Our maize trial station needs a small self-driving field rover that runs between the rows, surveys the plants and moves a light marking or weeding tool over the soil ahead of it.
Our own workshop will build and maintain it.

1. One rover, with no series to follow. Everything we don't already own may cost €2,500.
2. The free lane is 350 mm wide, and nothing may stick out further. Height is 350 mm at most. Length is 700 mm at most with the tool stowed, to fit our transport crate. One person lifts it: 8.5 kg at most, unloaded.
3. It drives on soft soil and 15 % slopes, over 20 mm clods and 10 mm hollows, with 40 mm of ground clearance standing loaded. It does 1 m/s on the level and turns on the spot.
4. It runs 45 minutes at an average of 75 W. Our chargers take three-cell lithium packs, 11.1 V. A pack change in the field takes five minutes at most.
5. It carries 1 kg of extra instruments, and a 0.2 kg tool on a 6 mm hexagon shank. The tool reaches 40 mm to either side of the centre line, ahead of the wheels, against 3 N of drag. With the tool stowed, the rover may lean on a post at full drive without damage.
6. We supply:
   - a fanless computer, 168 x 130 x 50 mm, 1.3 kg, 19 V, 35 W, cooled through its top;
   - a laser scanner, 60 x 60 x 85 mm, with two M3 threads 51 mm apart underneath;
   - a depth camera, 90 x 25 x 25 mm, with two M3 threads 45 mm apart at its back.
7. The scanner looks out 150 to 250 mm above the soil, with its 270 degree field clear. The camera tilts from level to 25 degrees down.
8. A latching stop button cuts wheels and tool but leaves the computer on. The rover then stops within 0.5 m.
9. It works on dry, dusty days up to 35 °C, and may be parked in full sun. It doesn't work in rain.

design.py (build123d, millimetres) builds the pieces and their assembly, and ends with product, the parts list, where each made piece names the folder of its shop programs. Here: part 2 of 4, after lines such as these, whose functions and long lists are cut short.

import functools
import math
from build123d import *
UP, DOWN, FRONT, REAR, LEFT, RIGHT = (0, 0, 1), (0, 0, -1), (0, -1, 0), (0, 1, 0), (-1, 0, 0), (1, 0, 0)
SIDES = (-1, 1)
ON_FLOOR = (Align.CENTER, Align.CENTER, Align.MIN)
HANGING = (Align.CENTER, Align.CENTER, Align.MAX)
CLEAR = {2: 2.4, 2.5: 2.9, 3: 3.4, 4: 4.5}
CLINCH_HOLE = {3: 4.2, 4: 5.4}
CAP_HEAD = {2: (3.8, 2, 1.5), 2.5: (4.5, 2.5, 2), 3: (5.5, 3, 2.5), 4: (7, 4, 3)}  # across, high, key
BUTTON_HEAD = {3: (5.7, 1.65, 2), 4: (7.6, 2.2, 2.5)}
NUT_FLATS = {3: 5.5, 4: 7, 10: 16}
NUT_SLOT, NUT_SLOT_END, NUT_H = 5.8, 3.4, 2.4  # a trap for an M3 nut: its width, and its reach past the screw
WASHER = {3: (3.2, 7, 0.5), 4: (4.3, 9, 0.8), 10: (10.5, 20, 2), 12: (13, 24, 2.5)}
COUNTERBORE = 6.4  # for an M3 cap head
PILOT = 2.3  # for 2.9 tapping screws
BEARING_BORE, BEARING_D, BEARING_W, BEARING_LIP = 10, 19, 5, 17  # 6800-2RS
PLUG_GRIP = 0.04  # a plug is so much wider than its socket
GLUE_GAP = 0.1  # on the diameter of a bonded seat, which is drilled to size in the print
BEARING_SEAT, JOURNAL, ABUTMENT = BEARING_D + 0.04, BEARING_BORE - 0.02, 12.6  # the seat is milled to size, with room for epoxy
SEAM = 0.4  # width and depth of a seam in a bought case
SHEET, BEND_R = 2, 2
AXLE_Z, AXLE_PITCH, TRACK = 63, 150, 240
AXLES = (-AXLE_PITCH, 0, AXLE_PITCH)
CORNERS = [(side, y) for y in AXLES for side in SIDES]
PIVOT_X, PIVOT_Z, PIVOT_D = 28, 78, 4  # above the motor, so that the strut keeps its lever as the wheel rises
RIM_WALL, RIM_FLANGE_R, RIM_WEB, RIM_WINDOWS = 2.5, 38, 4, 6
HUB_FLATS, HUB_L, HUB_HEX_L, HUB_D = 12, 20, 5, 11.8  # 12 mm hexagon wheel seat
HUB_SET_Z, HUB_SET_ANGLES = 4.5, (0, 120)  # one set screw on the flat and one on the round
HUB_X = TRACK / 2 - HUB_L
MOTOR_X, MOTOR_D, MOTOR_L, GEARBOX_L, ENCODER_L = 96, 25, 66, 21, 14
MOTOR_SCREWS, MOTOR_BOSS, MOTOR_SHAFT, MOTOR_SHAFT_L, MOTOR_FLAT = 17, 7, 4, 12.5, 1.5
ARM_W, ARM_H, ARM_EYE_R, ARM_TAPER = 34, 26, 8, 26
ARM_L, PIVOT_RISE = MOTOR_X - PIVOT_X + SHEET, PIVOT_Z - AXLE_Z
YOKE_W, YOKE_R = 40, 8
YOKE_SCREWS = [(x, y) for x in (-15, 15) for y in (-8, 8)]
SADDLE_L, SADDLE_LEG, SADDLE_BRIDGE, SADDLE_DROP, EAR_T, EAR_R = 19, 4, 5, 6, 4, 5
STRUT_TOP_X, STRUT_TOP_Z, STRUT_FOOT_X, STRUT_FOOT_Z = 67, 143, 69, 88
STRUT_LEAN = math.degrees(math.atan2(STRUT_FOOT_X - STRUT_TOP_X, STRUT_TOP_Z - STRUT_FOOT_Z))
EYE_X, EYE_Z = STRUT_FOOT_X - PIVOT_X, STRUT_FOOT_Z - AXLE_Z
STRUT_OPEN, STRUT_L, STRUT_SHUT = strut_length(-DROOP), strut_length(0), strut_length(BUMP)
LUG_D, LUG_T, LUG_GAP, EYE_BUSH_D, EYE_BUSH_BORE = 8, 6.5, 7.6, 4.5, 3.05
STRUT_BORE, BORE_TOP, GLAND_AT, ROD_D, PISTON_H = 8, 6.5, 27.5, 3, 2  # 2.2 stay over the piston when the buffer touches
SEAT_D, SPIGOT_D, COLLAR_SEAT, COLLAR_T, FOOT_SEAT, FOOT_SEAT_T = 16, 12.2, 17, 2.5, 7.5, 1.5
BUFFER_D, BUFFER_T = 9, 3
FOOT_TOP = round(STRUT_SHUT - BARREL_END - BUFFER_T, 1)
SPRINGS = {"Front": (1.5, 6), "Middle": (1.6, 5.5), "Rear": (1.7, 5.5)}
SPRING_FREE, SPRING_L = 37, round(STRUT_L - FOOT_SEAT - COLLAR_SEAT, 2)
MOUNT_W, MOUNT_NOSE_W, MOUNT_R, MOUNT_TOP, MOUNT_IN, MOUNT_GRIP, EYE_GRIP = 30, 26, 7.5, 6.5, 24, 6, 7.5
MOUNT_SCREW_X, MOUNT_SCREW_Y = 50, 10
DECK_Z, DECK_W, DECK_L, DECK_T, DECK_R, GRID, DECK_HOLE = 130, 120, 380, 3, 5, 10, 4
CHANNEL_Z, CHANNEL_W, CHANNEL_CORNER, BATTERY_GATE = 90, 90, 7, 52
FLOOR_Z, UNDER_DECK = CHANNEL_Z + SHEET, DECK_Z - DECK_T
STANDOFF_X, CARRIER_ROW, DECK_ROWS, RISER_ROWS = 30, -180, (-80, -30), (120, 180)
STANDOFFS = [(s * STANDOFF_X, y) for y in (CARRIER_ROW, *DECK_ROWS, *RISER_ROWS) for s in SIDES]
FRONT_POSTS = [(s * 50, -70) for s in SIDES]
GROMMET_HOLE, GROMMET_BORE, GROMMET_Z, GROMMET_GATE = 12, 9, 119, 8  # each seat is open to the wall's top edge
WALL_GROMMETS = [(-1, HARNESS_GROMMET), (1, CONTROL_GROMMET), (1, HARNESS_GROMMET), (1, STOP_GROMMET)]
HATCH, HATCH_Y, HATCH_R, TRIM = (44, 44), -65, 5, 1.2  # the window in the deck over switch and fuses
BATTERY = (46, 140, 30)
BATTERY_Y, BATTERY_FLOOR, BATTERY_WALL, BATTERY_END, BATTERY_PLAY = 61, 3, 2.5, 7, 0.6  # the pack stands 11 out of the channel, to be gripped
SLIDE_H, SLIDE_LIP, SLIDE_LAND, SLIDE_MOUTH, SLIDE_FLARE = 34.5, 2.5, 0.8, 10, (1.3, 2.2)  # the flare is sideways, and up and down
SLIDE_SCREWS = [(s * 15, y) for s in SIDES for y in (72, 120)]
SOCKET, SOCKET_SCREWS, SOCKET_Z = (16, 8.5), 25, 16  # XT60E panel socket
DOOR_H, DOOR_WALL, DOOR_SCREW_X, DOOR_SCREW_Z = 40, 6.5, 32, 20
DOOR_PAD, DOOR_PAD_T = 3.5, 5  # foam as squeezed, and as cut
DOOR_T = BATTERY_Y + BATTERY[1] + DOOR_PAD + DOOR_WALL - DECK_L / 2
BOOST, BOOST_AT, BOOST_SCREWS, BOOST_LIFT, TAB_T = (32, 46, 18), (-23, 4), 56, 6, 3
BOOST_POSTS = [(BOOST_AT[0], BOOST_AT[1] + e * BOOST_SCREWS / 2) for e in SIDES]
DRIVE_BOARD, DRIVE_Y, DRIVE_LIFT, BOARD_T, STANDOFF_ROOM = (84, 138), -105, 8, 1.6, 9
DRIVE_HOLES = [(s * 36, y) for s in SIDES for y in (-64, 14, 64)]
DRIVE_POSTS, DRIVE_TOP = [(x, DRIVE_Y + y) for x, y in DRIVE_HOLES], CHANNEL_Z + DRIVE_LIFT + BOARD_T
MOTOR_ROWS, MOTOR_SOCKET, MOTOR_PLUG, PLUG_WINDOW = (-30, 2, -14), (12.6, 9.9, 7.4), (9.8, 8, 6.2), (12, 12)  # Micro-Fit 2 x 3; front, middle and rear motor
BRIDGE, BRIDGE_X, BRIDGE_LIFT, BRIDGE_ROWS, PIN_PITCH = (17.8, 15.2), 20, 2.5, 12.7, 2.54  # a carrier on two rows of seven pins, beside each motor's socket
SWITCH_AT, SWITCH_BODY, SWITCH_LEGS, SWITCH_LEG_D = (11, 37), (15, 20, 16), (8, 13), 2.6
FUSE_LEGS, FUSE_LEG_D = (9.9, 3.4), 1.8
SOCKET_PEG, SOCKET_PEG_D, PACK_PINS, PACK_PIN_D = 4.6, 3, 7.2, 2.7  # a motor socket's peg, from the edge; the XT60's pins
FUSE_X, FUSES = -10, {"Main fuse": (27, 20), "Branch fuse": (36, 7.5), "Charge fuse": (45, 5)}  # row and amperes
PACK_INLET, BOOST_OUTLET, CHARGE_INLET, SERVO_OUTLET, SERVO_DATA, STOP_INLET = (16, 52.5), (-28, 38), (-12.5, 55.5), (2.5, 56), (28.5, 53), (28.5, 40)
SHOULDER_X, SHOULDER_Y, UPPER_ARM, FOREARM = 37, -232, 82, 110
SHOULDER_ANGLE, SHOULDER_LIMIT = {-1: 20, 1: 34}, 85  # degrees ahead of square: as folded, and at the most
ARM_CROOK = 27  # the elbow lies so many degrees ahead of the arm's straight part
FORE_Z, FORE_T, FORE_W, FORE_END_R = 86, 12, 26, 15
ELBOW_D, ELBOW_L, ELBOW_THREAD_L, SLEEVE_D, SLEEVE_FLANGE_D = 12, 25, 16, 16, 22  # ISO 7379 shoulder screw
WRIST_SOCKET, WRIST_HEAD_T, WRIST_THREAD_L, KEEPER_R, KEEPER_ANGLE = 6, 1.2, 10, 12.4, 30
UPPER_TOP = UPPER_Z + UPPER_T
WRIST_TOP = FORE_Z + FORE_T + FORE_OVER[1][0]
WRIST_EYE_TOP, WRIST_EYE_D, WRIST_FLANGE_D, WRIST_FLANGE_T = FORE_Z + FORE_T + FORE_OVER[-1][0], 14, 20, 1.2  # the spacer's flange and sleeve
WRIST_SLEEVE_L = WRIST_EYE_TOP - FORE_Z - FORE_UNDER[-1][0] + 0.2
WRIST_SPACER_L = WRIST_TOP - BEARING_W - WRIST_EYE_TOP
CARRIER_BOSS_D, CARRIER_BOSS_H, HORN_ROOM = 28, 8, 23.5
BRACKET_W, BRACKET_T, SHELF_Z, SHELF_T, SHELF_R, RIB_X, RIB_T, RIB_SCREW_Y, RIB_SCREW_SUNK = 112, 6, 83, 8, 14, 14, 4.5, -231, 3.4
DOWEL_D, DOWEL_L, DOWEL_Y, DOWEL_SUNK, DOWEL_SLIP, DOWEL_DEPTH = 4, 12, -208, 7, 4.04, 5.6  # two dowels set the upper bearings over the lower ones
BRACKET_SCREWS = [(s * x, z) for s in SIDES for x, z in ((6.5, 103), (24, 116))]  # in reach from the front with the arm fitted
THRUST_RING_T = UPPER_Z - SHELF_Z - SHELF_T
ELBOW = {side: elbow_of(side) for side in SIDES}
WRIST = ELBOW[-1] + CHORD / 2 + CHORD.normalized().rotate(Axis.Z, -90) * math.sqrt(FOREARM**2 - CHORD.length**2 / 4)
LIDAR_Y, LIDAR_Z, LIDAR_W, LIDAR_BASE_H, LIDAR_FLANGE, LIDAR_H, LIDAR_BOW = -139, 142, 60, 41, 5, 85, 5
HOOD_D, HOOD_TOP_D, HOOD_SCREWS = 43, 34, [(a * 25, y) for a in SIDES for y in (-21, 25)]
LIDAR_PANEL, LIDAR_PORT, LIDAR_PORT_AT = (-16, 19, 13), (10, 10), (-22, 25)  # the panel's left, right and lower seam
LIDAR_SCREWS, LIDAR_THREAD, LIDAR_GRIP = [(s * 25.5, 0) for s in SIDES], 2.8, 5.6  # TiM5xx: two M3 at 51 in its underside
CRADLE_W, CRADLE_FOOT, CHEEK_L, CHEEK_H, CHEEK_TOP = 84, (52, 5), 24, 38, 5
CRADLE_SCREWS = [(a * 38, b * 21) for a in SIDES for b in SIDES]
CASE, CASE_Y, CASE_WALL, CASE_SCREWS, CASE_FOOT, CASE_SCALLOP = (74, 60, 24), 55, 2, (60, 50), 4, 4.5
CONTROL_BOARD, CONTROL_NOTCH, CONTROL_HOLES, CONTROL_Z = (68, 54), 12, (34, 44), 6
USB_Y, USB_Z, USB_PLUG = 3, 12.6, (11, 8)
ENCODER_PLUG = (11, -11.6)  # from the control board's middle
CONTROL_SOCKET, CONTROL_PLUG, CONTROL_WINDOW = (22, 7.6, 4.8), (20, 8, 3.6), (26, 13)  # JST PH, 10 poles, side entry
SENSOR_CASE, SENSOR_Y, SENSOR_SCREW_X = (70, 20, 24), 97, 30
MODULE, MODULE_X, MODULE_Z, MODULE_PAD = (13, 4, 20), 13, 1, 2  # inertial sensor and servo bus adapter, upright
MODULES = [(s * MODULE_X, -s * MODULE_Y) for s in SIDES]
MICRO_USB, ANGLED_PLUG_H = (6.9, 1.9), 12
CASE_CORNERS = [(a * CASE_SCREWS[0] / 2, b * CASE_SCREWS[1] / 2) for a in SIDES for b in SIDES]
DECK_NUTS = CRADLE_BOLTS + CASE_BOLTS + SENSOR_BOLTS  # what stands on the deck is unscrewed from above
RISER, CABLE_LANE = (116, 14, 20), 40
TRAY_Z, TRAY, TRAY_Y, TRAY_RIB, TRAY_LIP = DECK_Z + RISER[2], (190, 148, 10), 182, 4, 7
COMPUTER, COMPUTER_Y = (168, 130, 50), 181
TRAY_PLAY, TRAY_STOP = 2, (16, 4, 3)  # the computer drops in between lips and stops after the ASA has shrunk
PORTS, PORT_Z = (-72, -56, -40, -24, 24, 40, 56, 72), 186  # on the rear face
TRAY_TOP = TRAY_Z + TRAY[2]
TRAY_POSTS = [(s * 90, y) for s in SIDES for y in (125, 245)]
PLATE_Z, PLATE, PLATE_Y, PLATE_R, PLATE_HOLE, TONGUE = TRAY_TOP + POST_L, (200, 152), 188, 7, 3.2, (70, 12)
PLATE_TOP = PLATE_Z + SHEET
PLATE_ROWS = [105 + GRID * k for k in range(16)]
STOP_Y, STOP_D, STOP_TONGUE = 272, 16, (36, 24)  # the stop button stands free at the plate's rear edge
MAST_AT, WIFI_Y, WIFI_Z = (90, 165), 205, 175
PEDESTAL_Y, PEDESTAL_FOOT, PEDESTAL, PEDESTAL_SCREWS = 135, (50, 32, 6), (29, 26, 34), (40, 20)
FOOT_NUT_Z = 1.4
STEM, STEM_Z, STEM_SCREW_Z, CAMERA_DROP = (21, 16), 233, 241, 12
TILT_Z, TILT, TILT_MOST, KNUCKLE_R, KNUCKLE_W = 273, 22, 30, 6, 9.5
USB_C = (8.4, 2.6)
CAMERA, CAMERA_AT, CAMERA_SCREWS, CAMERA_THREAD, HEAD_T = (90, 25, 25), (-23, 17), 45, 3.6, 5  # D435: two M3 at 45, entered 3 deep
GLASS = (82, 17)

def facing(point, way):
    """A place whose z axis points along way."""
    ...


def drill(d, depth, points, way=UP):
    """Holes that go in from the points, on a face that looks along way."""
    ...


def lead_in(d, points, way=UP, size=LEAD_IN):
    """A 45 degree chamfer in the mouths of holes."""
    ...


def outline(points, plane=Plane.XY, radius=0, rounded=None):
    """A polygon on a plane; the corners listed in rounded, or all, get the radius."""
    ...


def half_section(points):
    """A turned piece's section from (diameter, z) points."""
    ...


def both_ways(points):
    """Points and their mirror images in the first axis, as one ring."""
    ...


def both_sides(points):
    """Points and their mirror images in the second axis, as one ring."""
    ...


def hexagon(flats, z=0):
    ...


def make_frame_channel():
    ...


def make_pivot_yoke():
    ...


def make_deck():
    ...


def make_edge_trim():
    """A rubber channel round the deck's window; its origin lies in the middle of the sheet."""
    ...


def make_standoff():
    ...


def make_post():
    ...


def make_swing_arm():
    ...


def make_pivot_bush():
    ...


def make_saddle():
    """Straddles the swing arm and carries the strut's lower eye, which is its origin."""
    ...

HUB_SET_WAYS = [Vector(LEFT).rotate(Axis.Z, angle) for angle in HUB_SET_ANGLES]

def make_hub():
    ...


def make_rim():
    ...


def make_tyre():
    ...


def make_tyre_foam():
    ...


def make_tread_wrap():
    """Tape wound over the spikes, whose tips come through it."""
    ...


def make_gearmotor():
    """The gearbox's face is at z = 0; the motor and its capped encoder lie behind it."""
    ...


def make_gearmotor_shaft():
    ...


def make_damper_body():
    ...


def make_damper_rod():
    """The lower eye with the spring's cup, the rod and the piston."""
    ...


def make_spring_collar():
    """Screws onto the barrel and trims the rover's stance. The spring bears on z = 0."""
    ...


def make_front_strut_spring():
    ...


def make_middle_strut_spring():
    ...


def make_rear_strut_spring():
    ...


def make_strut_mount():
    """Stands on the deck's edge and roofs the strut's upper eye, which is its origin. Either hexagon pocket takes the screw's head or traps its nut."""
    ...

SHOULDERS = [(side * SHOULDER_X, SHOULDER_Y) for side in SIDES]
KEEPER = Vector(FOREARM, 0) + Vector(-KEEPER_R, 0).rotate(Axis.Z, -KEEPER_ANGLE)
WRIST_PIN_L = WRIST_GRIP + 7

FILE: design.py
WRIST_PROFILE = [(BEARING_BORE - 1.4, -WRIST_PIN_L), (BEARING_BORE, 0.7 - WRIST_PIN_L), (BEARING_BORE, 0), (ABUTMENT, 0), (ABUTMENT, WRIST_HEAD_T)]


def make_wrist_pin():
    """M10 x 1 at its lower end. A 6 mm hexagon key holds it while its nut is tightened; the same bore clocks a tool's hexagon shank, which takes a nut on the head."""
    with BuildPart() as pin:
        revolve(half_section([(0, -WRIST_PIN_L), *WRIST_PROFILE, (0, WRIST_HEAD_T)]))
        extrude(hexagon(WRIST_SOCKET + 0.1, -WRIST_PIN_L), WRIST_PIN_L + WRIST_HEAD_T, mode=Mode.SUBTRACT)
    return pin.part


SPACER_BORE = BEARING_BORE + 0.1
SPACER_SLEEVE = [(WRIST_EYE_D - 0.7, -WRIST_SLEEVE_L), (WRIST_EYE_D - GLUE_GAP, 0.3 - WRIST_SLEEVE_L), (WRIST_EYE_D - GLUE_GAP, 0), (WRIST_FLANGE_D, 0)]
SPACER_NECK = [(ABUTMENT, WRIST_SPACER_L), (ABUTMENT, WRIST_FLANGE_T), (WRIST_FLANGE_D, WRIST_FLANGE_T)]


def make_wrist_spacer():
    """Bonded through the left forearm, so that the wrist nut clamps the bearing's inner ring metal to metal. Its flange lies on z = 0."""
    with BuildPart() as spacer:
        revolve(half_section([(SPACER_BORE, -WRIST_SLEEVE_L), *SPACER_SLEEVE, *reversed(SPACER_NECK), (SPACER_BORE, WRIST_SPACER_L)]))
    return spacer.part


def make_thrust_ring():
    """Takes the upper arm's weight into the lower bearing's inner ring, and so off the servo."""
    return ring(SPACER_BORE, ABUTMENT, THRUST_RING_T)


# Lidar


def lidar_plan(z=0):
    half = LIDAR_W / 2
    with BuildSketch(Plane.XY.offset(z)) as plan:
        with BuildLine():
            Polyline((-half, LIDAR_BOW - half), (-half, half), (half, half), (half, LIDAR_BOW - half))
            ThreePointArc((half, LIDAR_BOW - half), (0, -half), (-half, LIDAR_BOW - half))
        make_face()
        fillet(plan.vertices(), 3)
    return plan.sketch


def lidar_skin(x, z, width, height, depth):
    """A patch of the bowed front, so deep."""
    with BuildPart(mode=Mode.PRIVATE) as skin:
        extrude(lidar_plan(), LIDAR_BASE_H, dir=UP)
        extrude(Pos(0, depth) * lidar_plan(), LIDAR_BASE_H, dir=UP, mode=Mode.SUBTRACT)
        with Locations((x, -LIDAR_W / 2, z)):
            Box(width, 2 * (LIDAR_BOW + depth), height, mode=Mode.INTERSECT)
    return skin.part


def make_lidar_port_cover():
    return lidar_skin(*LIDAR_PORT_AT, *LIDAR_PORT, 2)


def make_lidar_base():
    left, right, low = LIDAR_PANEL
    with BuildPart() as base:
        extrude(lidar_plan(), LIDAR_BASE_H, dir=UP)
        with Locations((0, LIDAR_W / 2 + 8, 2)):
            Box(36, 16, 20, align=ON_FLOOR)  # swivel block with the two M12 sockets
        with Locations((0, LIDAR_W / 2 + 8, 12)):
            Cylinder(6, 48, rotation=(0, 90, 0))
        add(make_lidar_port_cover(), mode=Mode.SUBTRACT)
        add(lidar_skin((left + right) / 2, low, right - left + SEAM, SEAM, SEAM), mode=Mode.SUBTRACT)
        for x in (left, right):
            add(lidar_skin(x, (low + LIDAR_BASE_H) / 2, SEAM, LIDAR_BASE_H - low, SEAM), mode=Mode.SUBTRACT)
        drill(2, 1, [(0, -LIDAR_W / 2, 26)], FRONT)
        drill(2, 1.5, [(-11, -LIDAR_W / 2, 26)], FRONT)
        drill(6, 1.6, [(11.5, -LIDAR_W / 2, 26)], FRONT)
        drill(3, LIDAR_THREAD, LIDAR_SCREWS, DOWN)
        drill(6.1, 10, [(0, 0, LIDAR_BASE_H)])
    return base.part


def make_lidar_hood():
    top = LIDAR_H - LIDAR_BASE_H
    with BuildPart() as hood:
        extrude(lidar_plan(), LIDAR_FLANGE, dir=UP)
        chamfer(hood.edges().group_by(Axis.Z)[-1], 1)
        with Locations((0, 0, LIDAR_FLANGE)):
            Cone(HOOD_D / 2, HOOD_TOP_D / 2, top - LIDAR_FLANGE, align=ON_FLOOR)
        fillet(hood.edges().group_by(Axis.Z)[-1], 2)
        Cone(HOOD_D / 2 - 1.5, HOOD_TOP_D / 2 - 2, top - 2, align=ON_FLOOR, mode=Mode.SUBTRACT)
        drill(4.5, 2, [(x, y, LIDAR_FLANGE) for x, y in HOOD_SCREWS])
    return hood.part


def make_hood_screw():
    """The head of one of the lidar's own screws."""
    with BuildPart() as head:
        Cylinder(2, 1.8, align=ON_FLOOR)
        fillet(head.edges().group_by(Axis.Z)[-1], 0.6)
        extrude(hexagon(1.5, 1.8), -1, mode=Mode.SUBTRACT)
    return head.part


def make_lidar_mirror():
    with BuildPart() as rotor:
        Cylinder(12, 34, align=ON_FLOOR)
        split(bisect_by=Plane(origin=(0, 0, 21), z_dir=(0, -1, 1)), keep=Keep.BOTTOM)
        Cylinder(3, 10.4, align=HANGING)
    return rotor.part


def make_lidar_cradle():
    base, inside = LIDAR_Z - DECK_Z, LIDAR_W / 2 + 0.3
    with BuildPart() as cradle:
        with BuildSketch():
            RectangleRounded(LIDAR_W + 1, LIDAR_W + 1, 4)
            Rectangle(CRADLE_W, CHEEK_L)
            RectangleRounded(28, 28, 4, mode=Mode.SUBTRACT)
        extrude(amount=base)
        with BuildSketch():
            RectangleRounded(CRADLE_W, CRADLE_FOOT[0], 4)
            RectangleRounded(28, 28, 4, mode=Mode.SUBTRACT)
        extrude(amount=CRADLE_FOOT[1])
        for s in SIDES:
            cheek = [(inside, base), (CRADLE_W / 2, base), (inside + CHEEK_TOP + 2, CHEEK_H - 4), (inside + CHEEK_TOP, CHEEK_H), (inside + 1, CHEEK_H), (inside, CHEEK_H - 1)]
            extrude(outline([(s * x, z) for x, z in cheek], Plane.XZ), CHEEK_L / 2, both=True)
        drill(CLEAR[3], base, LIDAR_SCREWS + CRADLE_SCREWS, DOWN)
        drill(COUNTERBORE, base - LIDAR_GRIP, LIDAR_SCREWS, DOWN)
    return cradle.part


# Cases and boards

CONTROL_POSTS = [(a * CONTROL_HOLES[0] / 2, b * CONTROL_HOLES[1] / 2) for a in SIDES for b in SIDES]


def scallops(reach):
    """The four corner recesses in plan, grown by reach round the screws."""
    with BuildSketch() as plan:
        with Locations(*[(x + math.copysign(10, x), y + math.copysign(10, y)) for x, y in CASE_CORNERS]):
            RectangleRounded(20 + 2 * reach, 20 + 2 * reach, reach)
    return plan.sketch


def make_control_case():
    width, length, height = CASE
    with BuildPart() as case:
        with BuildSketch():
            RectangleRounded(width, length, 3)
        extrude(amount=height)
        fillet(case.edges().group_by(Axis.Z)[-1], 1.5)
        with BuildSketch():
            Rectangle(width - 2 * CASE_WALL, length - 2 * CASE_WALL)
            add(scallops(CASE_SCALLOP + CASE_WALL), mode=Mode.SUBTRACT)
        extrude(amount=height - CASE_WALL, mode=Mode.SUBTRACT)
        extrude(Pos(0, 0, CASE_FOOT) * scallops(CASE_SCALLOP), height, mode=Mode.SUBTRACT)
        bosses = [(x, y, CONTROL_Z + BOARD_T) for x, y in CONTROL_POSTS]
        with Locations(*bosses):
            Cylinder(3.2, height - CONTROL_Z - BOARD_T - 1, align=ON_FLOOR)
        drill(PILOT, 10, bosses, DOWN)
        drill(CLEAR[3], CASE_FOOT, CASE_CORNERS, DOWN)
        with Locations((0, ENCODER_PLUG[1], height)):
            Box(64, 8, 2 * CASE_WALL, mode=Mode.SUBTRACT)  # over the encoder plugs
        with Locations((3, 10, height)):
            Box(10, 6, 2 * CASE_WALL, mode=Mode.SUBTRACT)  # over the boot button
        with Locations((-width / 2, USB_Y, USB_Z)):
            Box(2 * CASE_WALL, *USB_PLUG, mode=Mode.SUBTRACT)
        with Locations((width / 2, 0, CONTROL_Z + 1)):
            Box(2 * CASE_WALL, *CONTROL_WINDOW, align=ON_FLOOR, mode=Mode.SUBTRACT)  # the control plug, and the encoder looms over it
    return case.part


def control_outline():
    (w, l), n = CONTROL_BOARD, CONTROL_NOTCH
    return both_sides(both_ways([(w / 2 - n, -l / 2), (w / 2 - n, n - l / 2), (w / 2, n - l / 2)]))


def make_control_board():
    with BuildPart() as board:
        extrude(outline(control_outline(), radius=1), BOARD_T, dir=UP)
        drill(3.2, BOARD_T, CONTROL_POSTS, DOWN)
    return board.part


DRIVE_STANDOFFS = [(x, y - DRIVE_Y) for x, y in STANDOFFS if abs(y - DRIVE_Y) < DRIVE_BOARD[1] / 2]


def make_drive_board():
    with BuildPart() as board:
        with BuildSketch():
            RectangleRounded(*DRIVE_BOARD, 2)
            with Locations(*DRIVE_HOLES):
                Circle(1.6, mode=Mode.SUBTRACT)
            with Locations(*DRIVE_STANDOFFS):
                Circle(STANDOFF_ROOM / 2, mode=Mode.SUBTRACT)
            with Locations(*[(s * (DRIVE_BOARD[0] / 2 - SOCKET_PEG), y) for s in SIDES for y in MOTOR_ROWS]):
                Circle(SOCKET_PEG_D / 2, mode=Mode.SUBTRACT)
            with Locations(SWITCH_AT), GridLocations(*SWITCH_LEGS, 2, 2):
                Circle(SWITCH_LEG_D / 2, mode=Mode.SUBTRACT)
            with Locations(*[(FUSE_X, row) for row, amps in FUSES.values()]), GridLocations(*FUSE_LEGS, 2, 2):
                Circle(FUSE_LEG_D / 2, mode=Mode.SUBTRACT)
            with Locations(PACK_INLET), GridLocations(PACK_PINS, 0, 2, 1):
                Circle(PACK_PIN_D / 2, mode=Mode.SUBTRACT)
        extrude(amount=BOARD_T)
    return board.part


def make_bridge_module():
    with BuildPart() as module:
        with GridLocations(0, BRIDGE_ROWS, 1, 2):
            Box(BRIDGE[0], BRIDGE[1] - BRIDGE_ROWS, BRIDGE_LIFT, align=ON_FLOOR)
        with Locations((0, 0, BRIDGE_LIFT)):
            Box(*BRIDGE, BOARD_T, align=ON_FLOOR)
            Box(5, 4.4, BOARD_T + 1.1, align=ON_FLOOR)
    return module.part


def board_socket(size, plug):
    """A side-entry socket that stands on a board, with its mouth at the board's edge, toward +x."""
    width, depth, height = size
    with BuildPart() as socket:
        Box(depth, width, height, align=(Align.MAX, Align.CENTER, Align.MIN))
        with Locations((0, 0, height / 2)):
            Box(2 * (depth - 3), plug[0], plug[2], mode=Mode.SUBTRACT)
    return socket.part


def socket_plug(size, plug, latch=False):
    """The plug in such a socket, from the same origin."""
    width, length, height = plug
    with BuildPart() as body:
        with Locations((4 - size[1], 0, size[2] / 2)):
            Box(size[1] - 4 + length, width + PLUG_GRIP, height + PLUG_GRIP, align=(Align.MIN, Align.CENTER, Align.CENTER))
        if latch:
            extrude(outline([(-3, size[2] + 0.2), (1, size[2] + 0.2), (1, height), (3, height), (3, size[2] + 1), (length, size[2] + 1.6), (length, size[2] + 2.8), (-3, size[2] + 1.4)], Plane.XZ), 2, both=True)
    return body.part


def make_sensor_case():
    width, length, height = SENSOR_CASE
    bosses = [(s * SENSOR_SCREW_X, 0) for s in SIDES]
    with BuildPart() as case:
        with BuildSketch():
            RectangleRounded(width, length, 3)
        extrude(amount=height)
        chamfer(case.edges().group_by(Axis.Z)[-1], 0.6)
        Box(width - 2 * CASE_WALL, length - 2 * CASE_WALL, height - CASE_WALL, align=ON_FLOOR, mode=Mode.SUBTRACT)
        with Locations(*bosses):
            Cylinder(3.5, height - 1, align=ON_FLOOR)
        drill(CLEAR[3], height, bosses, DOWN)
        with Locations(*[(x - 1.5, y, height) for x, y in MODULES]):
            Box(USB_PLUG[0] + 5, USB_PLUG[1] + 0.6, 2 * CASE_WALL, mode=Mode.SUBTRACT)  # for the plugs, and the servo's data wire
    return case.part


def make_module():
    """Stands upright, with its USB socket on top."""
    with BuildPart() as module:
        Box(*MODULE, align=ON_FLOOR)
        with Locations((0, 0, MODULE[2])):
            Box(*MICRO_USB, 5, align=HANGING, mode=Mode.SUBTRACT)
    return module.part


def make_angled_plug():
    """Its cable leaves toward +x."""
    with BuildPart() as plug:
        Box(USB_PLUG[0], USB_PLUG[1] - 1, ANGLED_PLUG_H, align=ON_FLOOR)
        fillet(plug.edges().group_by(Axis.Z)[-1], 1.5)
        Box(*[size + PLUG_GRIP for size in MICRO_USB], 4.5, align=HANGING)
    return plug.part


# Supply


def slide_section(y, flare=(0, 0)):
    """The room for the pack, across the tray: a floor, two walls, and two 45 degree lips over the pack's upper edges."""
    half, (wider, higher) = (BATTERY[0] + BATTERY_PLAY) / 2 + flare[0], flare
    points = [(half, BATTERY_FLOOR - higher), (half, SLIDE_H - SLIDE_LIP + higher), (half - SLIDE_LIP + SLIDE_LAND, SLIDE_H - SLIDE_LAND + higher), (half - SLIDE_LIP + SLIDE_LAND, SLIDE_H + 1 + higher)]
    return outline(both_sides(points), Plane.XZ.offset(-y))


def make_battery_tray():
    """A slide for the pack, with a flared mouth, and the socket in its end wall. The origin is under the pack's front end."""
    width, length = BATTERY[0] + BATTERY_PLAY + 2 * BATTERY_WALL, DECK_L / 2 - CHANNEL_CORNER - BATTERY_Y
    with BuildPart() as tray:
        with Locations((0, length / 2, 0)):
            Box(width, length, SLIDE_H, align=ON_FLOOR)
        with Locations((0, -BATTERY_END / 2, 0)):
            Box(width, BATTERY_END, 26, align=ON_FLOOR)
        loft([slide_section(0), slide_section(length - SLIDE_MOUTH), slide_section(length, SLIDE_FLARE)], ruled=True, mode=Mode.SUBTRACT)
        with Locations((0, -BATTERY_END / 2, SOCKET_Z - SOCKET[1] / 2 - 0.2)):
            Box(SOCKET[0] + 0.4, BATTERY_END, 20, align=ON_FLOOR, mode=Mode.SUBTRACT)
        drill(PILOT, BATTERY_END, [(s * SOCKET_SCREWS / 2, -BATTERY_END, SOCKET_Z) for s in SIDES], FRONT)
        drill(7, BATTERY_FLOOR, [(x, AXLES[2] + y - BATTERY_Y, BATTERY_FLOOR) for x, y in YOKE_SCREWS])  # round the heads of the rear yoke's screws
        screws = [(x, y - BATTERY_Y, BATTERY_FLOOR) for x, y in SLIDE_SCREWS]
        drill(CLEAR[3], BATTERY_FLOOR, screws)
        lead_in(CLEAR[3], screws, size=1.7)
    return tray.part


def make_battery():
    with BuildPart() as pack:
        Box(*BATTERY, align=(Align.CENTER, Align.MIN, Align.MIN))
        fillet(pack.edges(), 2)
        with Locations((0, 0, SOCKET_Z - BATTERY_FLOOR)):
            Box(SOCKET[0], 14, SOCKET[1], mode=Mode.SUBTRACT)
        chamfer(pack.faces().sort_by(Axis.Y)[0].inner_wires()[0].edges(), 0.6)
    return pack.part


def make_battery_socket():
    with BuildPart() as socket:
        Box(34, TAB_T, 14, align=(Align.CENTER, Align.MAX, Align.CENTER))
        Box(SOCKET[0], BATTERY_END + 6.5, SOCKET[1], align=(Align.CENTER, Align.MIN, Align.CENTER))
        chamfer(socket.edges().group_by(Axis.Y)[-1], 0.6)
        with Locations(*[(s * PACK_PINS / 2, -TAB_T - 2, 0) for s in SIDES]):
            Cylinder(2.2, 4, rotation=(90, 0, 0))
        drill(3.2, TAB_T, [(s * SOCKET_SCREWS / 2, 0, 0) for s in SIDES], REAR)
    return socket.part


def make_battery_door():
    """A cap over the pack's end. Its origin is at the channel's lower rear edge."""
    with BuildPart() as door:
        with BuildSketch(Plane.XZ):
            RectangleRounded(CHANNEL_W, DOOR_H, 6, align=(Align.CENTER, Align.MIN))
        extrude(amount=-DOOR_T)
        chamfer(door.edges().group_by(Axis.Y)[-1], 1.5)
        with Locations((0, 0, SHEET + BATTERY_FLOOR + BATTERY[2] / 2)):
            Box(BATTERY[0] + 2 * BATTERY_PLAY, 2 * (DOOR_T - DOOR_WALL), BATTERY[2] + 2 * BATTERY_PLAY, mode=Mode.SUBTRACT)
        chamfer(door.faces().sort_by(Axis.Y)[0].inner_wires()[0].edges(), 1)
        drill(CLEAR[3], DOOR_T, [(s * DOOR_SCREW_X, DOOR_T, DOOR_SCREW_Z) for s in SIDES], REAR)
    return door.part


def make_door_pad():
    with BuildPart() as pad:
        with BuildSketch():
            RectangleRounded(40, 20, 2)
        extrude(amount=DOOR_PAD_T)
    return pad.part


def make_computer_converter():
    """A potted block with a fixing tab at each end."""
    with BuildPart() as unit:
        Box(*BOOST, align=ON_FLOOR)
        fillet(unit.edges().filter_by(Axis.Z), 1.5)
        with BuildSketch():
            SlotCenterToCenter(BOOST_SCREWS, 8, rotation=90)
        extrude(amount=TAB_T)
        drill(CLEAR[3], TAB_T, [(0, e * BOOST_SCREWS / 2, TAB_T) for e in SIDES])
    return unit.part


def make_stop_button():
    with BuildPart() as button:
        revolve(half_section([(0, -26), (14, -26), (14, -10), (STOP_D, -10), (STOP_D, 0), (20, 0), (20, 4), (13, 4), (13, 11), (26, 12), (26, 17), (20, 20), (0, 21)]))
    return button.part


def make_fuse():
    """A mini blade fuse in its holder."""
    with BuildPart() as fuse:
        Box(16, 6.7, 7.4, align=ON_FLOOR)
        Box(10.9, 3.8, 17, align=ON_FLOOR)
    return fuse.part


def make_main_switch():
    """Stands on the drive board; its lever comes up through the deck's window."""
    with BuildPart() as switch:
        Box(*SWITCH_BODY, align=ON_FLOOR)
        Cylinder(6, SWITCH_BODY[2] + 11, align=ON_FLOOR)
        with Locations(Pos(0, 0, SWITCH_BODY[2] + 8) * Rot(12, 0, 0)):
            Cone(2, 3, 20, align=ON_FLOOR)
    return switch.part


def make_grommet():
    with BuildPart() as grommet:
        revolve(half_section(both_ways([(GROMMET_BORE, SHEET / 2 + 1.5), (GROMMET_HOLE + 1, SHEET / 2 + 1.5), (GROMMET_HOLE + 2, SHEET / 2), (GROMMET_HOLE, SHEET / 2)])))
    return grommet.part


# Computer


def make_tray_riser():
    screws = [(s * STANDOFF_X, 0) for s in SIDES]
    with BuildPart() as riser:
        Box(*RISER, align=ON_FLOOR)
        fillet(riser.edges().filter_by(Axis.Z), 3)
        with Locations(*[(s * CABLE_LANE, 0, 6) for s in SIDES]):
            Box(9, RISER[1], RISER[2], align=ON_FLOOR, mode=Mode.SUBTRACT)
        drill(CLEAR[3], RISER[2], screws, DOWN)
    return riser.part


def make_computer_tray():
    width, length, height = TRAY
    middle = COMPUTER_Y - TRAY_Y
    screws = [(s * STANDOFF_X, y - TRAY_Y) for s in SIDES for y in RISER_ROWS]
    with BuildPart() as tray:
        with BuildSketch():
            RectangleRounded(width, length, 3)
        extrude(amount=height)
        with BuildSketch():  # open to the air under the computer
            with GridLocations(56, 44, 3, 3):
                RectangleRounded(56 - TRAY_RIB, 44 - TRAY_RIB, 4)
            with Locations(*screws):
                Circle(6, mode=Mode.SUBTRACT)
        extrude(amount=height, mode=Mode.SUBTRACT)
        with Locations(*[(s * (width + COMPUTER[0] + TRAY_PLAY) / 4, middle + 4, height) for s in SIDES]):
            Box((width - COMPUTER[0] - TRAY_PLAY) / 2, 106, TRAY_LIP, align=ON_FLOOR)
        with Locations(*[(s * 30, middle + e * (COMPUTER[1] + TRAY_PLAY + TRAY_STOP[1]) / 2, height) for s in SIDES for e in SIDES]):
            Box(*TRAY_STOP, align=ON_FLOOR)
        drill(CLEAR[3], height, screws + [(x, y - TRAY_Y) for x, y in TRAY_POSTS], DOWN)
        drill(COUNTERBORE, 4, [(x, y, height) for x, y in screws])
    return tray.part


def make_computer():
    width, length, height = COMPUTER
    front = Plane.XZ.offset(length / 2)
    with BuildPart() as box:
        Box(*COMPUTER, align=ON_FLOOR)
        fillet(box.edges().filter_by(Axis.Y), 2)
        with Locations((0, 0, height)), GridLocations(7, 0, 15, 1):
            Box(4, length, 10, mode=Mode.SUBTRACT)  # cooling fins, open at both ends
        with BuildSketch(front):  # the seam round the front panel
            with Locations((0, height / 2 - 2.5)):
                RectangleRounded(width - 8, height - 8, 1)
                Rectangle(width - 8 - 2 * SEAM, height - 8 - 2 * SEAM, mode=Mode.SUBTRACT)
        extrude(amount=-SEAM, mode=Mode.SUBTRACT)
        for x, z, w, rows in ((-56, 36, 17, (5, 4)), (56, 36, 17, (5, 4)), (53, 14, 24, ())):  # two D-sub plugs and the DVI socket
            with BuildSketch(front):
                with Locations((x, z)):
                    Trapezoid(w, 8.5, 80, rotation=180)
                    Trapezoid(w - 2, 6.5, 80, rotation=180, mode=Mode.SUBTRACT)
                with Locations(*[(x + s * (w / 2 + 4), z) for s in SIDES]):
                    RegularPolygon(2.7, 6)
                    Circle(1.3, mode=Mode.SUBTRACT)
                for e, pins in zip(SIDES, rows):
                    with Locations((x, z - e * 1.4)), GridLocations(2.75, 0, pins, 1):
                        Circle(0.5)
                if not rows:
                    with Locations((x, z)):
                        Rectangle(w - 5, 5.6)
                        with GridLocations(1.9, 1.7, 8, 3):
                            Rectangle(1, 0.9, mode=Mode.SUBTRACT)
            extrude(amount=5)
        with Locations(*[(x, length / 2, PORT_Z - TRAY_TOP) for x in PORTS]):
            Box(13, 4, 9, mode=Mode.SUBTRACT)  # USB, Ethernet and supply sockets
        with Locations(facing((width / 2, WIFI_Y - COMPUTER_Y, WIFI_Z - TRAY_TOP), RIGHT)):
            Cylinder(3.175, 7, align=ON_FLOOR)  # SMA, 1/4-36
    return box.part


def make_top_plate():
    front = -PLATE[1] / 2
    plan = both_sides([(TONGUE[0] / 2, front - TONGUE[1]), (TONGUE[0] / 2, front), (PLATE[0] / 2, front), (PLATE[0] / 2, -front),
                       (STOP_TONGUE[0] / 2, -front), (STOP_TONGUE[0] / 2, STOP_TONGUE[1] - front)])
    holes = [(x, y - PLATE_Y) for y in PLATE_ROWS for x in range(GRID - PLATE[0] // 2, PLATE[0] // 2, GRID) if y > PLATE_Y + front + 5 or abs(x) < TONGUE[0] / 2]
    with BuildPart() as plate:
        with BuildSketch() as blank:
            Polygon(*plan, align=None)
            fillet([v for v in blank.vertices() if abs(v.X) > TONGUE[0]], PLATE_R)
            fillet([v for v in blank.vertices() if abs(v.X) < TONGUE[0]], 4)
            with Locations(*holes):
                Circle(PLATE_HOLE / 2, mode=Mode.SUBTRACT)
            with Locations((0, STOP_Y - PLATE_Y)):
                Circle(STOP_D / 2 + 0.1, mode=Mode.SUBTRACT)
        extrude(amount=SHEET)
    return plate.part


def make_antenna():
    with BuildPart() as antenna:
        revolve(half_section([(0, -6), (3, -6), (3, 0), (6, 0), (6, 14), (4.5, 16), (4.5, 35), (0, 35)]))
        with Locations((0, 0, 34)):
            Box(8, 5, 17, align=ON_FLOOR)
    return antenna.part


def make_wifi_antenna():
    """Screws onto the computer's side along +x, and stands up beside the top plate."""
    with BuildPart() as antenna:
        Cylinder(4.5, 20, rotation=(0, 90, 0), align=ON_FLOOR)
        with Locations((20.5, 0, -6)):
            Box(6, 12, 48, align=ON_FLOOR)
        fillet(antenna.edges().filter_by(Axis.X).group_by(Axis.Z)[-1], 4)
        drill(6.35, 7, [(0, 0, 0)], LEFT)
    return antenna.part


# Camera


def make_camera_foot():
    front, screw = -PEDESTAL[1] / 2, STEM_SCREW_Z - PLATE_TOP
    with BuildPart() as foot:
        with BuildSketch():
            RectangleRounded(*PEDESTAL_FOOT[:2], 3)
        extrude(amount=PEDESTAL_FOOT[2])
        with BuildSketch():
            RectangleRounded(*PEDESTAL[:2], 8)
        extrude(amount=PEDESTAL[2])
        with BuildSketch(Plane.XY.offset(4)):
            with Locations((0, 0.2)):
                RectangleRounded(STEM[0] + 0.6, STEM[1] + 0.4, 4)
        extrude(amount=PEDESTAL[2], mode=Mode.SUBTRACT)
        chamfer(foot.edges().group_by(Axis.Z)[-1], 0.8)
        with BuildSketch(Plane.XZ.offset(-front)):
            with Locations((0, screw - CAMERA_DROP / 2)):
                SlotCenterToCenter(CAMERA_DROP, CLEAR[3], rotation=90)
        extrude(amount=-8, mode=Mode.SUBTRACT)
        screws = [(a * PEDESTAL_SCREWS[0] / 2, b * PEDESTAL_SCREWS[1] / 2) for a in SIDES for b in SIDES]
        drill(CLEAR[3], FOOT_NUT_Z, screws, DOWN)
        with Locations(*[(x, y + math.copysign(5 - NUT_SLOT_END, y), FOOT_NUT_Z) for x, y in screws]):
            Box(NUT_SLOT, 10, NUT_H + 0.8, align=ON_FLOOR, mode=Mode.SUBTRACT)  # the nuts slide in from the front and the rear
    return foot.part


def make_camera_stem():
    """The tilt axis is its origin. It carries the left half of the knuckle."""
    foot = STEM_Z - TILT_Z
    with BuildPart() as stem:
        with BuildSketch(Plane.XY.offset(foot)):
            RectangleRounded(*STEM, 4)
        extrude(amount=-foot - KNUCKLE_R - 1)
        chamfer(stem.edges().group_by(Axis.Z)[0], 0.6)
        with BuildSketch(Plane.YZ):
            Circle(KNUCKLE_R)
            Rectangle(2 * KNUCKLE_R, KNUCKLE_R + 2, align=(Align.CENTER, Align.MAX))
        extrude(amount=-KNUCKLE_W)
        drill(CLEAR[4], KNUCKLE_W, [(0, 0, 0)], RIGHT)
        drill(CLEAR[3], STEM[1], [(0, STEM[1] / 2, STEM_SCREW_Z - TILT_Z)], REAR)
        drill(4, 7, [(0, STEM[1] / 2, STEM_SCREW_Z - TILT_Z)], REAR)
    return stem.part


def make_camera_head():
    """The tilt axis is its origin, with the camera level."""
    back, height, drop = CAMERA_AT[0] + CAMERA[1] / 2, CAMERA_AT[1], KNUCKLE_R + 1
    heel = [(0.5, -drop), (drop, -drop)]  # lands on the stem with the camera level, and the toe at full tilt
    toe = [tuple(Vector(-y, z).rotate(Axis.Z, -TILT_MOST))[:2] for y, z in reversed(heel)]
    with BuildPart() as head:
        with BuildSketch(Plane.XZ.offset(-back)):
            with Locations((0, height - 1.5)):
                RectangleRounded(CAMERA_SCREWS + 12, CAMERA[2] - 5, 6)
        extrude(amount=-HEAD_T)
        with BuildSketch(Plane.YZ):
            Polygon((back + 1, height + 6), (back + 1, drop), *toe, *heel, (drop, 2), (back + HEAD_T, height + 6), align=None)
        extrude(amount=KNUCKLE_W)
        drill(CLEAR[4], KNUCKLE_W, [(0, 0, 0)], LEFT)
        drill(CLEAR[3], HEAD_T, [(s * CAMERA_SCREWS / 2, back, height) for s in SIDES], FRONT)
    return head.part


def make_depth_camera():
    width, depth, height = CAMERA
    with BuildPart() as camera:
        for y, less in ((-depth / 2, 4), (4 - depth / 2, 1.5), (0, 0), (depth / 2 - 3, 0), (depth / 2, 3)):
            with BuildSketch(Plane.XZ.offset(-y)):
                SlotOverall(width - less, height - less)
        loft(ruled=True)
        with BuildSketch(Plane.XZ.offset(depth / 2)):
            SlotOverall(*GLASS)
        extrude(amount=-2, mode=Mode.SUBTRACT)
        with Locations((0, 6, height / 2)), GridLocations(3, 0, 21, 1):
            Box(1.5, 5, 3, mode=Mode.SUBTRACT)  # vents
        drill(3, CAMERA_THREAD, [(s * CAMERA_SCREWS / 2, depth / 2, 0) for s in SIDES], REAR)
        with Locations((-width / 2, 4, 0)):
            Box(12, *USB_C, mode=Mode.SUBTRACT)
    return camera.part


def make_camera_glass():
    with BuildPart() as glass:
        with BuildSketch(Plane.XZ):
            SlotOverall(*GLASS)
        extrude(amount=-2)
        for x, d in ((-32, 9), (-11, 11), (18, 8), (33, 7)):  # imager, projector, imager, colour camera
            drill(d, 0.8, [(x, 0, 0)], FRONT)
    return glass.part


def make_camera_plug():
    with BuildPart() as plug:
        with Locations((-4.5, 0, -4)):
            Box(9, 12, 21)
        fillet(plug.edges(), 1.5)
        Box(5.5, *[size + PLUG_GRIP for size in USB_C], align=(Align.MIN, Align.CENTER, Align.CENTER))
    return plug.part


def make_usb_plug():
    with BuildPart() as plug:
        Box(22, *[size + PLUG_GRIP for size in USB_PLUG], align=(Align.MAX, Align.CENTER, Align.CENTER))
        with Locations(facing((-22, 0, 0), LEFT)):
            Cone(3.8, 2.8, 14, align=ON_FLOOR)
    return plug.part


def make_charge_plug():
    with BuildPart() as plug:
        Box(14, 13, 8)
        with Locations((0, 0, 4)):
            Box(9, 4, 2, align=ON_FLOOR)  # latch
    return plug.part


# Standard parts


def ring(bore, outside, height):
    with BuildPart() as part:
        Cylinder(outside / 2, height, align=ON_FLOOR)
        Cylinder(bore / 2, height, align=ON_FLOOR, mode=Mode.SUBTRACT)
    return part.part


def block(size):
    with BuildPart() as part:
        Box(*size, align=ON_FLOOR)
    return part.part


def screw(d, length, head, key):
    """A plain shank under a head that is given by its (diameter, z) points, with a hexagon socket."""
    top = head[-1][1]
    with BuildPart() as part:
        revolve(half_section([(0, -length), (0.77 * d, -length), (d, 0.12 * d - length), *head, (0, top)]))
        extrude(hexagon(key, top), -0.55 * key, mode=Mode.SUBTRACT)
    return part.part


def cap_screw(d, length):
    across, high, key = CAP_HEAD[d]
    return screw(d, length, [(d, 0), (across, 0), (across, 0.9 * high), (0.91 * across, high)], key)


def button_screw(d, length):
    across, high, key = BUTTON_HEAD[d]
    return screw(d, length, [(d, 0), (across, 0), (across, 0.15 * high), (0.91 * across, 0.4 * high), (0.45 * across, high)], key)


def countersunk_screw(length):
    return screw(3, length, [(3, -1.86), (6.72, 0)], 2)


def tapping_screw():
    return screw(2.9, 9.5, [(2.9, 0), (5.5, 0), (5.5, 1.4), (3.6, 2.4)], 2)

def shoulder_screw(d, length, thread, thread_length, across, high, key):
    return screw(thread, length + thread_length, [(thread, -length), (d - 0.02, -length), (d - 0.02, 0), (across, 0), (across, 0.9 * high), (0.9 * across, high)], key)


def nut(d, height, flats=None, collar=0):
    flats = flats or NUT_FLATS[d]
    with BuildPart() as part:
        extrude(hexagon(flats), height)
        if collar:
            Cylinder(0.45 * flats, height + collar, align=ON_FLOOR)
        drill(d, height + collar, [(0, 0, 0)], DOWN)
    return part.part


def insert(d, length):
    with BuildPart() as part:
        revolve(half_section([(d, 0), (d + 1, 0), (d + 1, -length), (d, -length)]))
    return part.part


def clinch_nut(d, across, high):
    with BuildPart() as part:
        revolve(half_section([(d, -0.9), (CLINCH_HOLE[d], -0.9), (CLINCH_HOLE[d], 0), (across, 0), (across, high), (d, high)]))
    return part.part


def dowel():
    with BuildPart() as part:
        Cylinder(DOWEL_D / 2, DOWEL_L, align=ON_FLOOR)
        chamfer(part.edges().filter_by(GeomType.CIRCLE), 0.4)
    return part.part


# Places

ACROSS = Rot(0, 90, 0)
ARMS = [Pos(0, y, 0) * Rot(0, 0, 90 - 90 * side) * Pos(PIVOT_X, 0, AXLE_Z) for side, y in CORNERS]
MOTORS = [arm * Pos(MOTOR_X - PIVOT_X, 0, 0) * ACROSS for arm in ARMS]
HUBS = [arm * Pos(HUB_X - PIVOT_X, 0, 0) * ACROSS for arm in ARMS]
HUB_SCREWS = [hub * facing(way * (tip + 4) + (0, 0, HUB_SET_Z), way) for hub in HUBS for way, tip in zip(HUB_SET_WAYS, (MOTOR_FLAT, MOTOR_SHAFT / 2 - 0.01))]
RIMS = [hub * Pos(0, 0, HUB_L) for hub in HUBS]
TYRES = [Pos(side * TRACK / 2, y, AXLE_Z) * ACROSS for side, y in CORNERS]
WRAPPED = [k for k, (side, y) in enumerate(CORNERS, 1) if y]
MOUNTS = [Pos(side * STRUT_TOP_X, y, STRUT_TOP_Z) * Rot(0, 0, 90 - 90 * side) for side, y in CORNERS]
TOPS = [mount * Rot(0, -STRUT_LEAN, 0) for mount in MOUNTS]
FEET = [top * Pos(0, 0, -STRUT_L) for top in TOPS]
SEATS = {axle: [foot * Pos(0, 0, FOOT_SEAT) for foot in FEET[2 * n:2 * n + 2]] for n, axle in enumerate(SPRINGS)}
SPRING_NAMES = [f"{axle} strut spring-{n}" for axle in SPRINGS for n in (1, 2)]
MOTOR_SOCKETS = [Pos(side * DRIVE_BOARD[0] / 2, DRIVE_Y + y, DRIVE_TOP) * Rot(0, 0, 90 - 90 * side) for y in MOTOR_ROWS for side in SIDES]
CONTROL_MOUTH = Pos(CONTROL_BOARD[0] / 2, CASE_Y, DECK_Z + CONTROL_Z + BOARD_T)
MOUNT_SCREWS = [(side * MOUNT_SCREW_X, y + e * MOUNT_SCREW_Y) for side, y in CORNERS for e in SIDES]
YOKE_BOLTS = [(x, axle + y) for axle in AXLES for x, y in YOKE_SCREWS]
FOOT_SCREWS = [(a * PEDESTAL_SCREWS[0] / 2, PEDESTAL_Y + b * PEDESTAL_SCREWS[1] / 2) for a in SIDES for b in SIDES]
RISER_BOLTS = [(s * STANDOFF_X, y) for y in RISER_ROWS for s in SIDES]

SHOULDER = {s: Pos(s * SHOULDER_X, SHOULDER_Y) * Rot(0, 0, -s * (SHOULDER_ANGLE[s] - ARM_CROOK)) for s in SIDES}
CLAMP = {s: SHOULDER[s] * Rot(0, 0, 90 - 90 * s) for s in SIDES}
FORE = {s: Pos(ELBOW[s].X, ELBOW[s].Y, FORE_Z) * Rot(0, 0, math.degrees(math.atan2(WRIST.Y - ELBOW[s].Y, WRIST.X - ELBOW[s].X))) for s in SIDES}
ELBOW_HEAD = UPPER_TOP + WASHER[12][2]
ELBOW_NUT = ELBOW_HEAD - ELBOW_L - WASHER[10][2]
BEARINGS = [Pos(x, y, z) for x, y in SHOULDERS for z in (DECK_Z - CARRIER_BOSS_H, SHELF_Z + SHELF_T - BEARING_W)] + [Pos(WRIST.X, WRIST.Y, WRIST_TOP - BEARING_W)]
KEEPER_AT = FORE[1] * Pos(KEEPER.X, KEEPER.Y, WRIST_TOP - FORE_Z)
HEAD = Pos(0, PEDESTAL_Y, TILT_Z) * Rot(TILT, 0, 0)
EYE = HEAD * Pos(0, *CAMERA_AT)
CHARGE_PLUG = Pos(-67, -103, 149) * Rot(0, -30, 20)


def spots(points, z, way=UP):
    return [facing((x, y, z), way) for x, y in points]


def xyz(place):
    return [round(v, 3) for v in (place.position if isinstance(place, Location) else place)]


def lead(d, colour, *corners):
    """A cable along straight legs with rounded corners. A corner is a point on the frame, or (body, point)."""
    bodies = [c[0] if isinstance(c[0], str) else "frame" for c in corners]
    points = [Vector(c[1] if isinstance(c[0], str) else c) for c in corners]
    legs = [b - a for a, b in zip(points, points[1:])]
    room = [leg.length / (1 if k in (0, len(legs) - 1) else 2) for k, leg in enumerate(legs)]
    through = [(bodies[0], points[0], legs[0])]
    for k in range(1, len(legs)):
        reach = min(room[k - 1], room[k])
        through += [(bodies[k], points[k] - legs[k - 1].normalized() * reach, legs[k - 1]), (bodies[k], points[k] + legs[k].normalized() * reach, legs[k])]
    through.append((bodies[-1], points[-1], legs[-1]))
    kept = [t for t, before in zip(through, [None, *through]) if before is None or (t[1] - before[1]).length > 1]
    return {"d": d, "finish": f"{colour} plastic", "through": [[body, xyz(p), xyz(way.normalized())] for body, p, way in kept]}


def motor_lead(k, d, colour, core):
    """From the encoder cap, in a slack loop inboard of the tyre's sweep, and along the wall to its plug. core is -1, 0 or 1, across the bundle."""
    side, axle = CORNERS[k - 1]
    way, off, plug = 1 if axle < 0 else -1, 2.6 * core, (MOTOR_SOCKETS[k - 1] * Pos(MOTOR_PLUG[1], 0, MOTOR_SOCKET[2] / 2)).position
    row = plug.Y + way * 3 * core
    loops = [[(55 + off, -101 - off, 88), (75 - off, -101 - off, 93), (74 - off, row, plug.Z)],
             [(72 + off, -50, 100), (71 + off, row, plug.Z)],
             [(72 + off, 96, 98), (70 + off, 48, 108 + off), (49, 26, 110 + off), (49, -40, 110 + off), (62 + off, -72, 111), (64 + off, row, 110)]]
    on_arm = [(39.5 + off, axle, AXLE_Z + MOTOR_D / 2 - 0.4), (54.5 + off, axle + way * 26, 88)]
    return lead(d, colour, *[(f"arm {k}", (side * x, y, z)) for x, y, z in on_arm], *[(side * x, y, z) for x, y, z in loops[AXLES.index(axle)]], (plug.X, row, plug.Z))


def to_port(k, height=224):
    """Over the top plate's rear edge, and down into one of the computer's sockets."""
    return [(PORTS[k], 282, height), (PORTS[k], 282, PORT_Z), (PORTS[k], COMPUTER_Y + COMPUTER[1] / 2 - 2, PORT_Z)]


def names(piece, *numbers):
    return [f"{piece}-{n}" for n in numbers]


def run(piece, count, first=1):
    return names(piece, *range(first, first + count))


def share(piece, k, count=1):
    """The copies that belong to the k-th of several like units."""
    return run(piece, count, (k - 1) * count + 1)


def put(copies, way=None, travel=30, **more):
    copies = [copies] if isinstance(copies, str) else copies
    return {"put": copies, **({"from": list(way), "travel": travel} if way else {}), **more}


def group(name, *steps):
    return {"group": name, "steps": list(steps)}


def pairs(firsts, seconds, how):
    seconds = [seconds] * len(firsts) if isinstance(seconds, str) else seconds
    return [[a, b, how] for a, b in zip(firsts, seconds)]


def made(name, material, finish, **more):
    return {name: {"folder": name.lower().replace(" ", "_"), "material": material, "finish": finish, **more}}


def bought(name, what, finish=None, grams=None, **more):
    return {name: {"bought": what, **({"finish": finish} if finish else {}), **({"grams": grams} if grams else {}), **more}}


def thread(male, d, pitch, start, end):
    return {"male": male, "d": d, "pitch": pitch, "from": list(start), "to": list(end)}


def corner_steps(k):
    """Pins one swing arm in its yoke. The motor comes in from below, under the pin, as it does when it is changed, and is plugged in outside the wall."""
    side = CORNERS[k - 1][0]
    out = (side, 0, 0)
    first, second = (0, -side, 0), (0, side, 0)
    return [group(f"arm {k}", put(f"Swing arm-{k}"), put(f"Saddle nut-{2 * k - 1}", second, 5), put(f"Saddle nut-{2 * k}", first, 5),
                  put(f"Pivot bush-{2 * k - 1}", first, 8), put(f"Pivot bush-{2 * k}", second, 8),
                  put(f"Saddle-{k}", UP, 30), put(f"Saddle screw-{2 * k - 1}", first, 10), put(f"Saddle screw-{2 * k}", second, 10)),
            put(f"@arm {k}", out, 40), put(f"Pivot pin-{k}", FRONT, 50), put(f"Pivot nut-{k}", REAR, 10),
            put([f"Gearmotor-{k}", f"Gearmotor shaft-{k}"], path=[[-side * 14, 0, 0], [0, 0, -35]]), put(share("Motor screw", k, 2), out, 20),
            put(f"Hub-{k}", out, 15), *[put(f"Hub screw-{n}", xyz(Plane(HUB_SCREWS[n - 1]).z_dir), 10) for n in (2 * k - 1, 2 * k)], put(f"Motor plug-{k}", out, 20)]


def strut_steps(k):
    out, along = (CORNERS[k - 1][0], 0, 0), xyz(Plane(TOPS[k - 1]).z_dir)
    return [group(f"strut {k}", put([f"Damper body-{k}", f"Damper rod-{k}", f"Bump buffer-{k}"]), put(SPRING_NAMES[k - 1], along, 55), put(f"Spring collar-{k}", along, 25),
                  put([f"Top eye bush-{k}", f"Foot eye bush-{k}"], FRONT, 10)),
            put(f"@strut {k}", out, 30), put([f"Top eye screw-{k}", f"Foot eye screw-{k}"], FRONT, 30), put([f"Top eye nut-{k}", f"Foot eye nut-{k}"], REAR, 10)]


def wheel_steps(k):
    side = CORNERS[k - 1][0]
    wrap = [put(f"Tread wrap-{WRAPPED.index(k) + 1}", in_place="wound")] if k in WRAPPED else []
    return [group(f"wheel {k}", put(f"Rim-{k}"), put([f"Tyre-{k}", f"Tyre foam-{k}"], (-side, 0, 0), 65), *wrap),
            put(f"@wheel {k}", (side, 0, 0), 45), put(f"Wheel washer-{k}", (side, 0, 0), 30), put(f"Wheel screw-{k}", (side, 0, 0), 40)]


def shoulder_steps(k):
    return [group(f"servo {k}", put([f"Servo-{k}", f"Servo horn-{k}"]), put(f"Shoulder shaft-{k}", DOWN, 10), put(share("Horn screw", k, 4), DOWN, 55)),
            put(f"Thrust ring-{k}", path=[[0, 0, 3], [0, -30, 0]]), put(f"@servo {k}", UP, 60), put(share("Servo screw", k, 4), UP, 45)]


def upper_arm_steps(k):
    side, arm = SIDES[k - 1], ("Left upper arm-1", "Right upper arm-1")[k - 1]
    out = Vector(side, 0).rotate(Axis.Z, -side * (SHOULDER_ANGLE[side] - ARM_CROOK))
    return [group(f"upper arm {k}", put(arm), put(share("Clamp insert", k, 2), xyz(-out), 10)), put(f"@upper arm {k}", path=[xyz(out * 7), [0, -60, 0]]),
            put(f"Clamp cap-{k}", path=[xyz(out * -7), [0, -40, 0]]), put(share("Clamp screw", k, 2), path=[xyz(out * -25), [0, -45, 0]])]


def bearing(k):
    return [f"Bearing outer ring-{k}", f"Bearing inner ring-{k}"]


if __name__ == "__main__":
    clinch3, clinch4, lock3, washer3, washer4 = clinch_nut(3, 6.3, 1.5), clinch_nut(4, 7.9, 2), nut(3, 2.4, collar=1.6), ring(*WASHER[3]), ring(*WASHER[4])
    insert3, tapping, button6, button8, washer10 = insert(3, 6), tapping_screw(), button_screw(3, 6), button_screw(3, 8), ring(*WASHER[10])
    eye_bush, cap = ring(EYE_BUSH_BORE, EYE_BUSH_D, LUG_GAP), functools.cache(cap_screw)
    piece = functools.cache(lambda make, *sizes: make(*sizes))

    assembly = Compound(children=[
        Pos(0, 0, CHANNEL_Z) * make_frame_channel(),  # Frame channel-1
        *[facing((x, SHEET - DECK_L / 2, z), REAR) * clinch4 for x, z in BRACKET_SCREWS],  # Bracket nut
        *[facing((s * DOOR_SCREW_X, DECK_L / 2 - SHEET, CHANNEL_Z + DOOR_SCREW_Z), FRONT) * clinch3 for s in SIDES],  # Door nut
        *[at * piece(ring, 3, CLINCH_HOLE[3], DRIVE_LIFT) for at in spots(DRIVE_POSTS, CHANNEL_Z)],  # Board standoff
        *[at * piece(ring, 3, CLINCH_HOLE[3], BOOST_LIFT) for at in spots(BOOST_POSTS, CHANNEL_Z)],  # Converter standoff
        *[facing((s * (CHANNEL_W - SHEET) / 2, y, GROMMET_Z), RIGHT) * piece(make_grommet) for s, y in WALL_GROMMETS],  # Grommet
        *[at * clinch3 for at in spots(SLIDE_SCREWS, CHANNEL_Z, DOWN)],  # Floor nut
        *[Pos(0, y, PIVOT_Z) * piece(make_pivot_yoke) for y in AXLES],  # Pivot yoke
        *[at * clinch3 for at in spots(YOKE_BOLTS, CHANNEL_Z - SHEET, DOWN)],  # Yoke nut
        *[at * button6 for at in spots(YOKE_BOLTS, FLOOR_Z)],  # Yoke screw
        *[at * piece(countersunk_screw, 8) for at in spots(SLIDE_SCREWS, FLOOR_Z + BATTERY_FLOOR)],  # Battery tray screw
        *[at * piece(make_standoff) for at in spots(STANDOFFS, FLOOR_Z)],  # Standoff
        *[at * button8 for at in spots(STANDOFFS, CHANNEL_Z, DOWN)],  # Standoff screw
        Pos(0, 0, UNDER_DECK) * make_deck(),  # Deck-1
        Pos(0, HATCH_Y, DECK_Z - DECK_T / 2) * make_edge_trim(),  # Edge trim-1
        *[at * clinch3 for at in spots(DECK_NUTS, UNDER_DECK, DOWN)],  # Deck nut
        *[at * button8 for at in spots([(s * STANDOFF_X, y) for y in DECK_ROWS for s in SIDES], DECK_Z)],  # Deck screw
        *[at * piece(make_post) for at in spots(FRONT_POSTS, DECK_Z) + spots(TRAY_POSTS, TRAY_TOP)],  # Post
        *[at * button8 for at in spots(FRONT_POSTS, UNDER_DECK, DOWN)],  # Post screw

        *[at * piece(make_swing_arm) for at in ARMS],  # Swing arm
        *[at * facing((0, e * ARM_W / 2, PIVOT_RISE), (0, -e, 0)) * piece(make_pivot_bush) for at in ARMS for e in SIDES],  # Pivot bush
        *[at * facing((EYE_X, e * (ARM_W / 2 - SHEET), 0), (0, -e, 0)) * clinch3 for at in ARMS for e in SIDES],  # Saddle nut
        *[facing((s * PIVOT_X, y - YOKE_W / 2, PIVOT_Z), FRONT) * piece(shoulder_screw, PIVOT_D, YOKE_W, 3, 7, 7, 3, 2) for s, y in CORNERS],  # Pivot pin
        *[facing((s * PIVOT_X, y + YOKE_W / 2, PIVOT_Z), REAR) * lock3 for s, y in CORNERS],  # Pivot nut
        *[at * piece(make_gearmotor) for at in MOTORS],  # Gearmotor
        *[at * piece(make_gearmotor_shaft) for at in MOTORS],  # Gearmotor shaft
        *[at * Pos(e * MOTOR_SCREWS / 2, 0, SHEET) * button6 for at in MOTORS for e in SIDES],  # Motor screw
        *[at * Pos(EYE_X, 0, EYE_Z) * piece(make_saddle) for at in ARMS],  # Saddle
        *[at * facing((EYE_X, e * (ARM_W / 2 + SADDLE_LEG), 0), (0, e, 0)) * button8 for at in ARMS for e in SIDES],  # Saddle screw
        *[at * piece(make_hub) for at in HUBS],  # Hub
        *[at * piece(screw, 3, 4, ((3, 0),), 1.5) for at in HUB_SCREWS],  # Hub screw
        *[at * piece(make_rim) for at in RIMS],  # Rim
        *[at * piece(make_tyre) for at in TYRES],  # Tyre
        *[at * piece(make_tyre_foam) for at in TYRES],  # Tyre foam
        *[TYRES[k - 1] * piece(make_tread_wrap) for k in WRAPPED],  # Tread wrap
        *[at * Pos(0, 0, RIM_WEB) * washer4 for at in RIMS],  # Wheel washer
        *[at * Pos(0, 0, RIM_WEB + WASHER[4][2]) * cap(4, 12) for at in RIMS],  # Wheel screw

        *[at * piece(make_strut_mount) for at in MOUNTS],  # Strut mount
        *[at * cap(3, 14) for at in spots(MOUNT_SCREWS, DECK_Z + MOUNT_GRIP)],  # Mount screw
        *[at * lock3 for at in spots(MOUNT_SCREWS, UNDER_DECK, DOWN)],  # Mount nut
        *[at * piece(make_damper_body) for at in TOPS],  # Damper body
        *[at * piece(make_damper_rod) for at in FEET],  # Damper rod
        *[at * Pos(0, 0, FOOT_TOP) * piece(ring, ROD_D, BUFFER_D, BUFFER_T) for at in FEET],  # Bump buffer
        *[at * Pos(0, 0, FOOT_SEAT + SPRING_L) * piece(make_spring_collar) for at in FEET],  # Spring collar
        *[at * piece(make_front_strut_spring) for at in SEATS["Front"]],  # Front strut spring
        *[at * piece(make_middle_strut_spring) for at in SEATS["Middle"]],  # Middle strut spring
        *[at * piece(make_rear_strut_spring) for at in SEATS["Rear"]],  # Rear strut spring
        *[facing((s * STRUT_TOP_X, y - LUG_GAP / 2, STRUT_TOP_Z), REAR) * eye_bush for s, y in CORNERS],  # Top eye bush
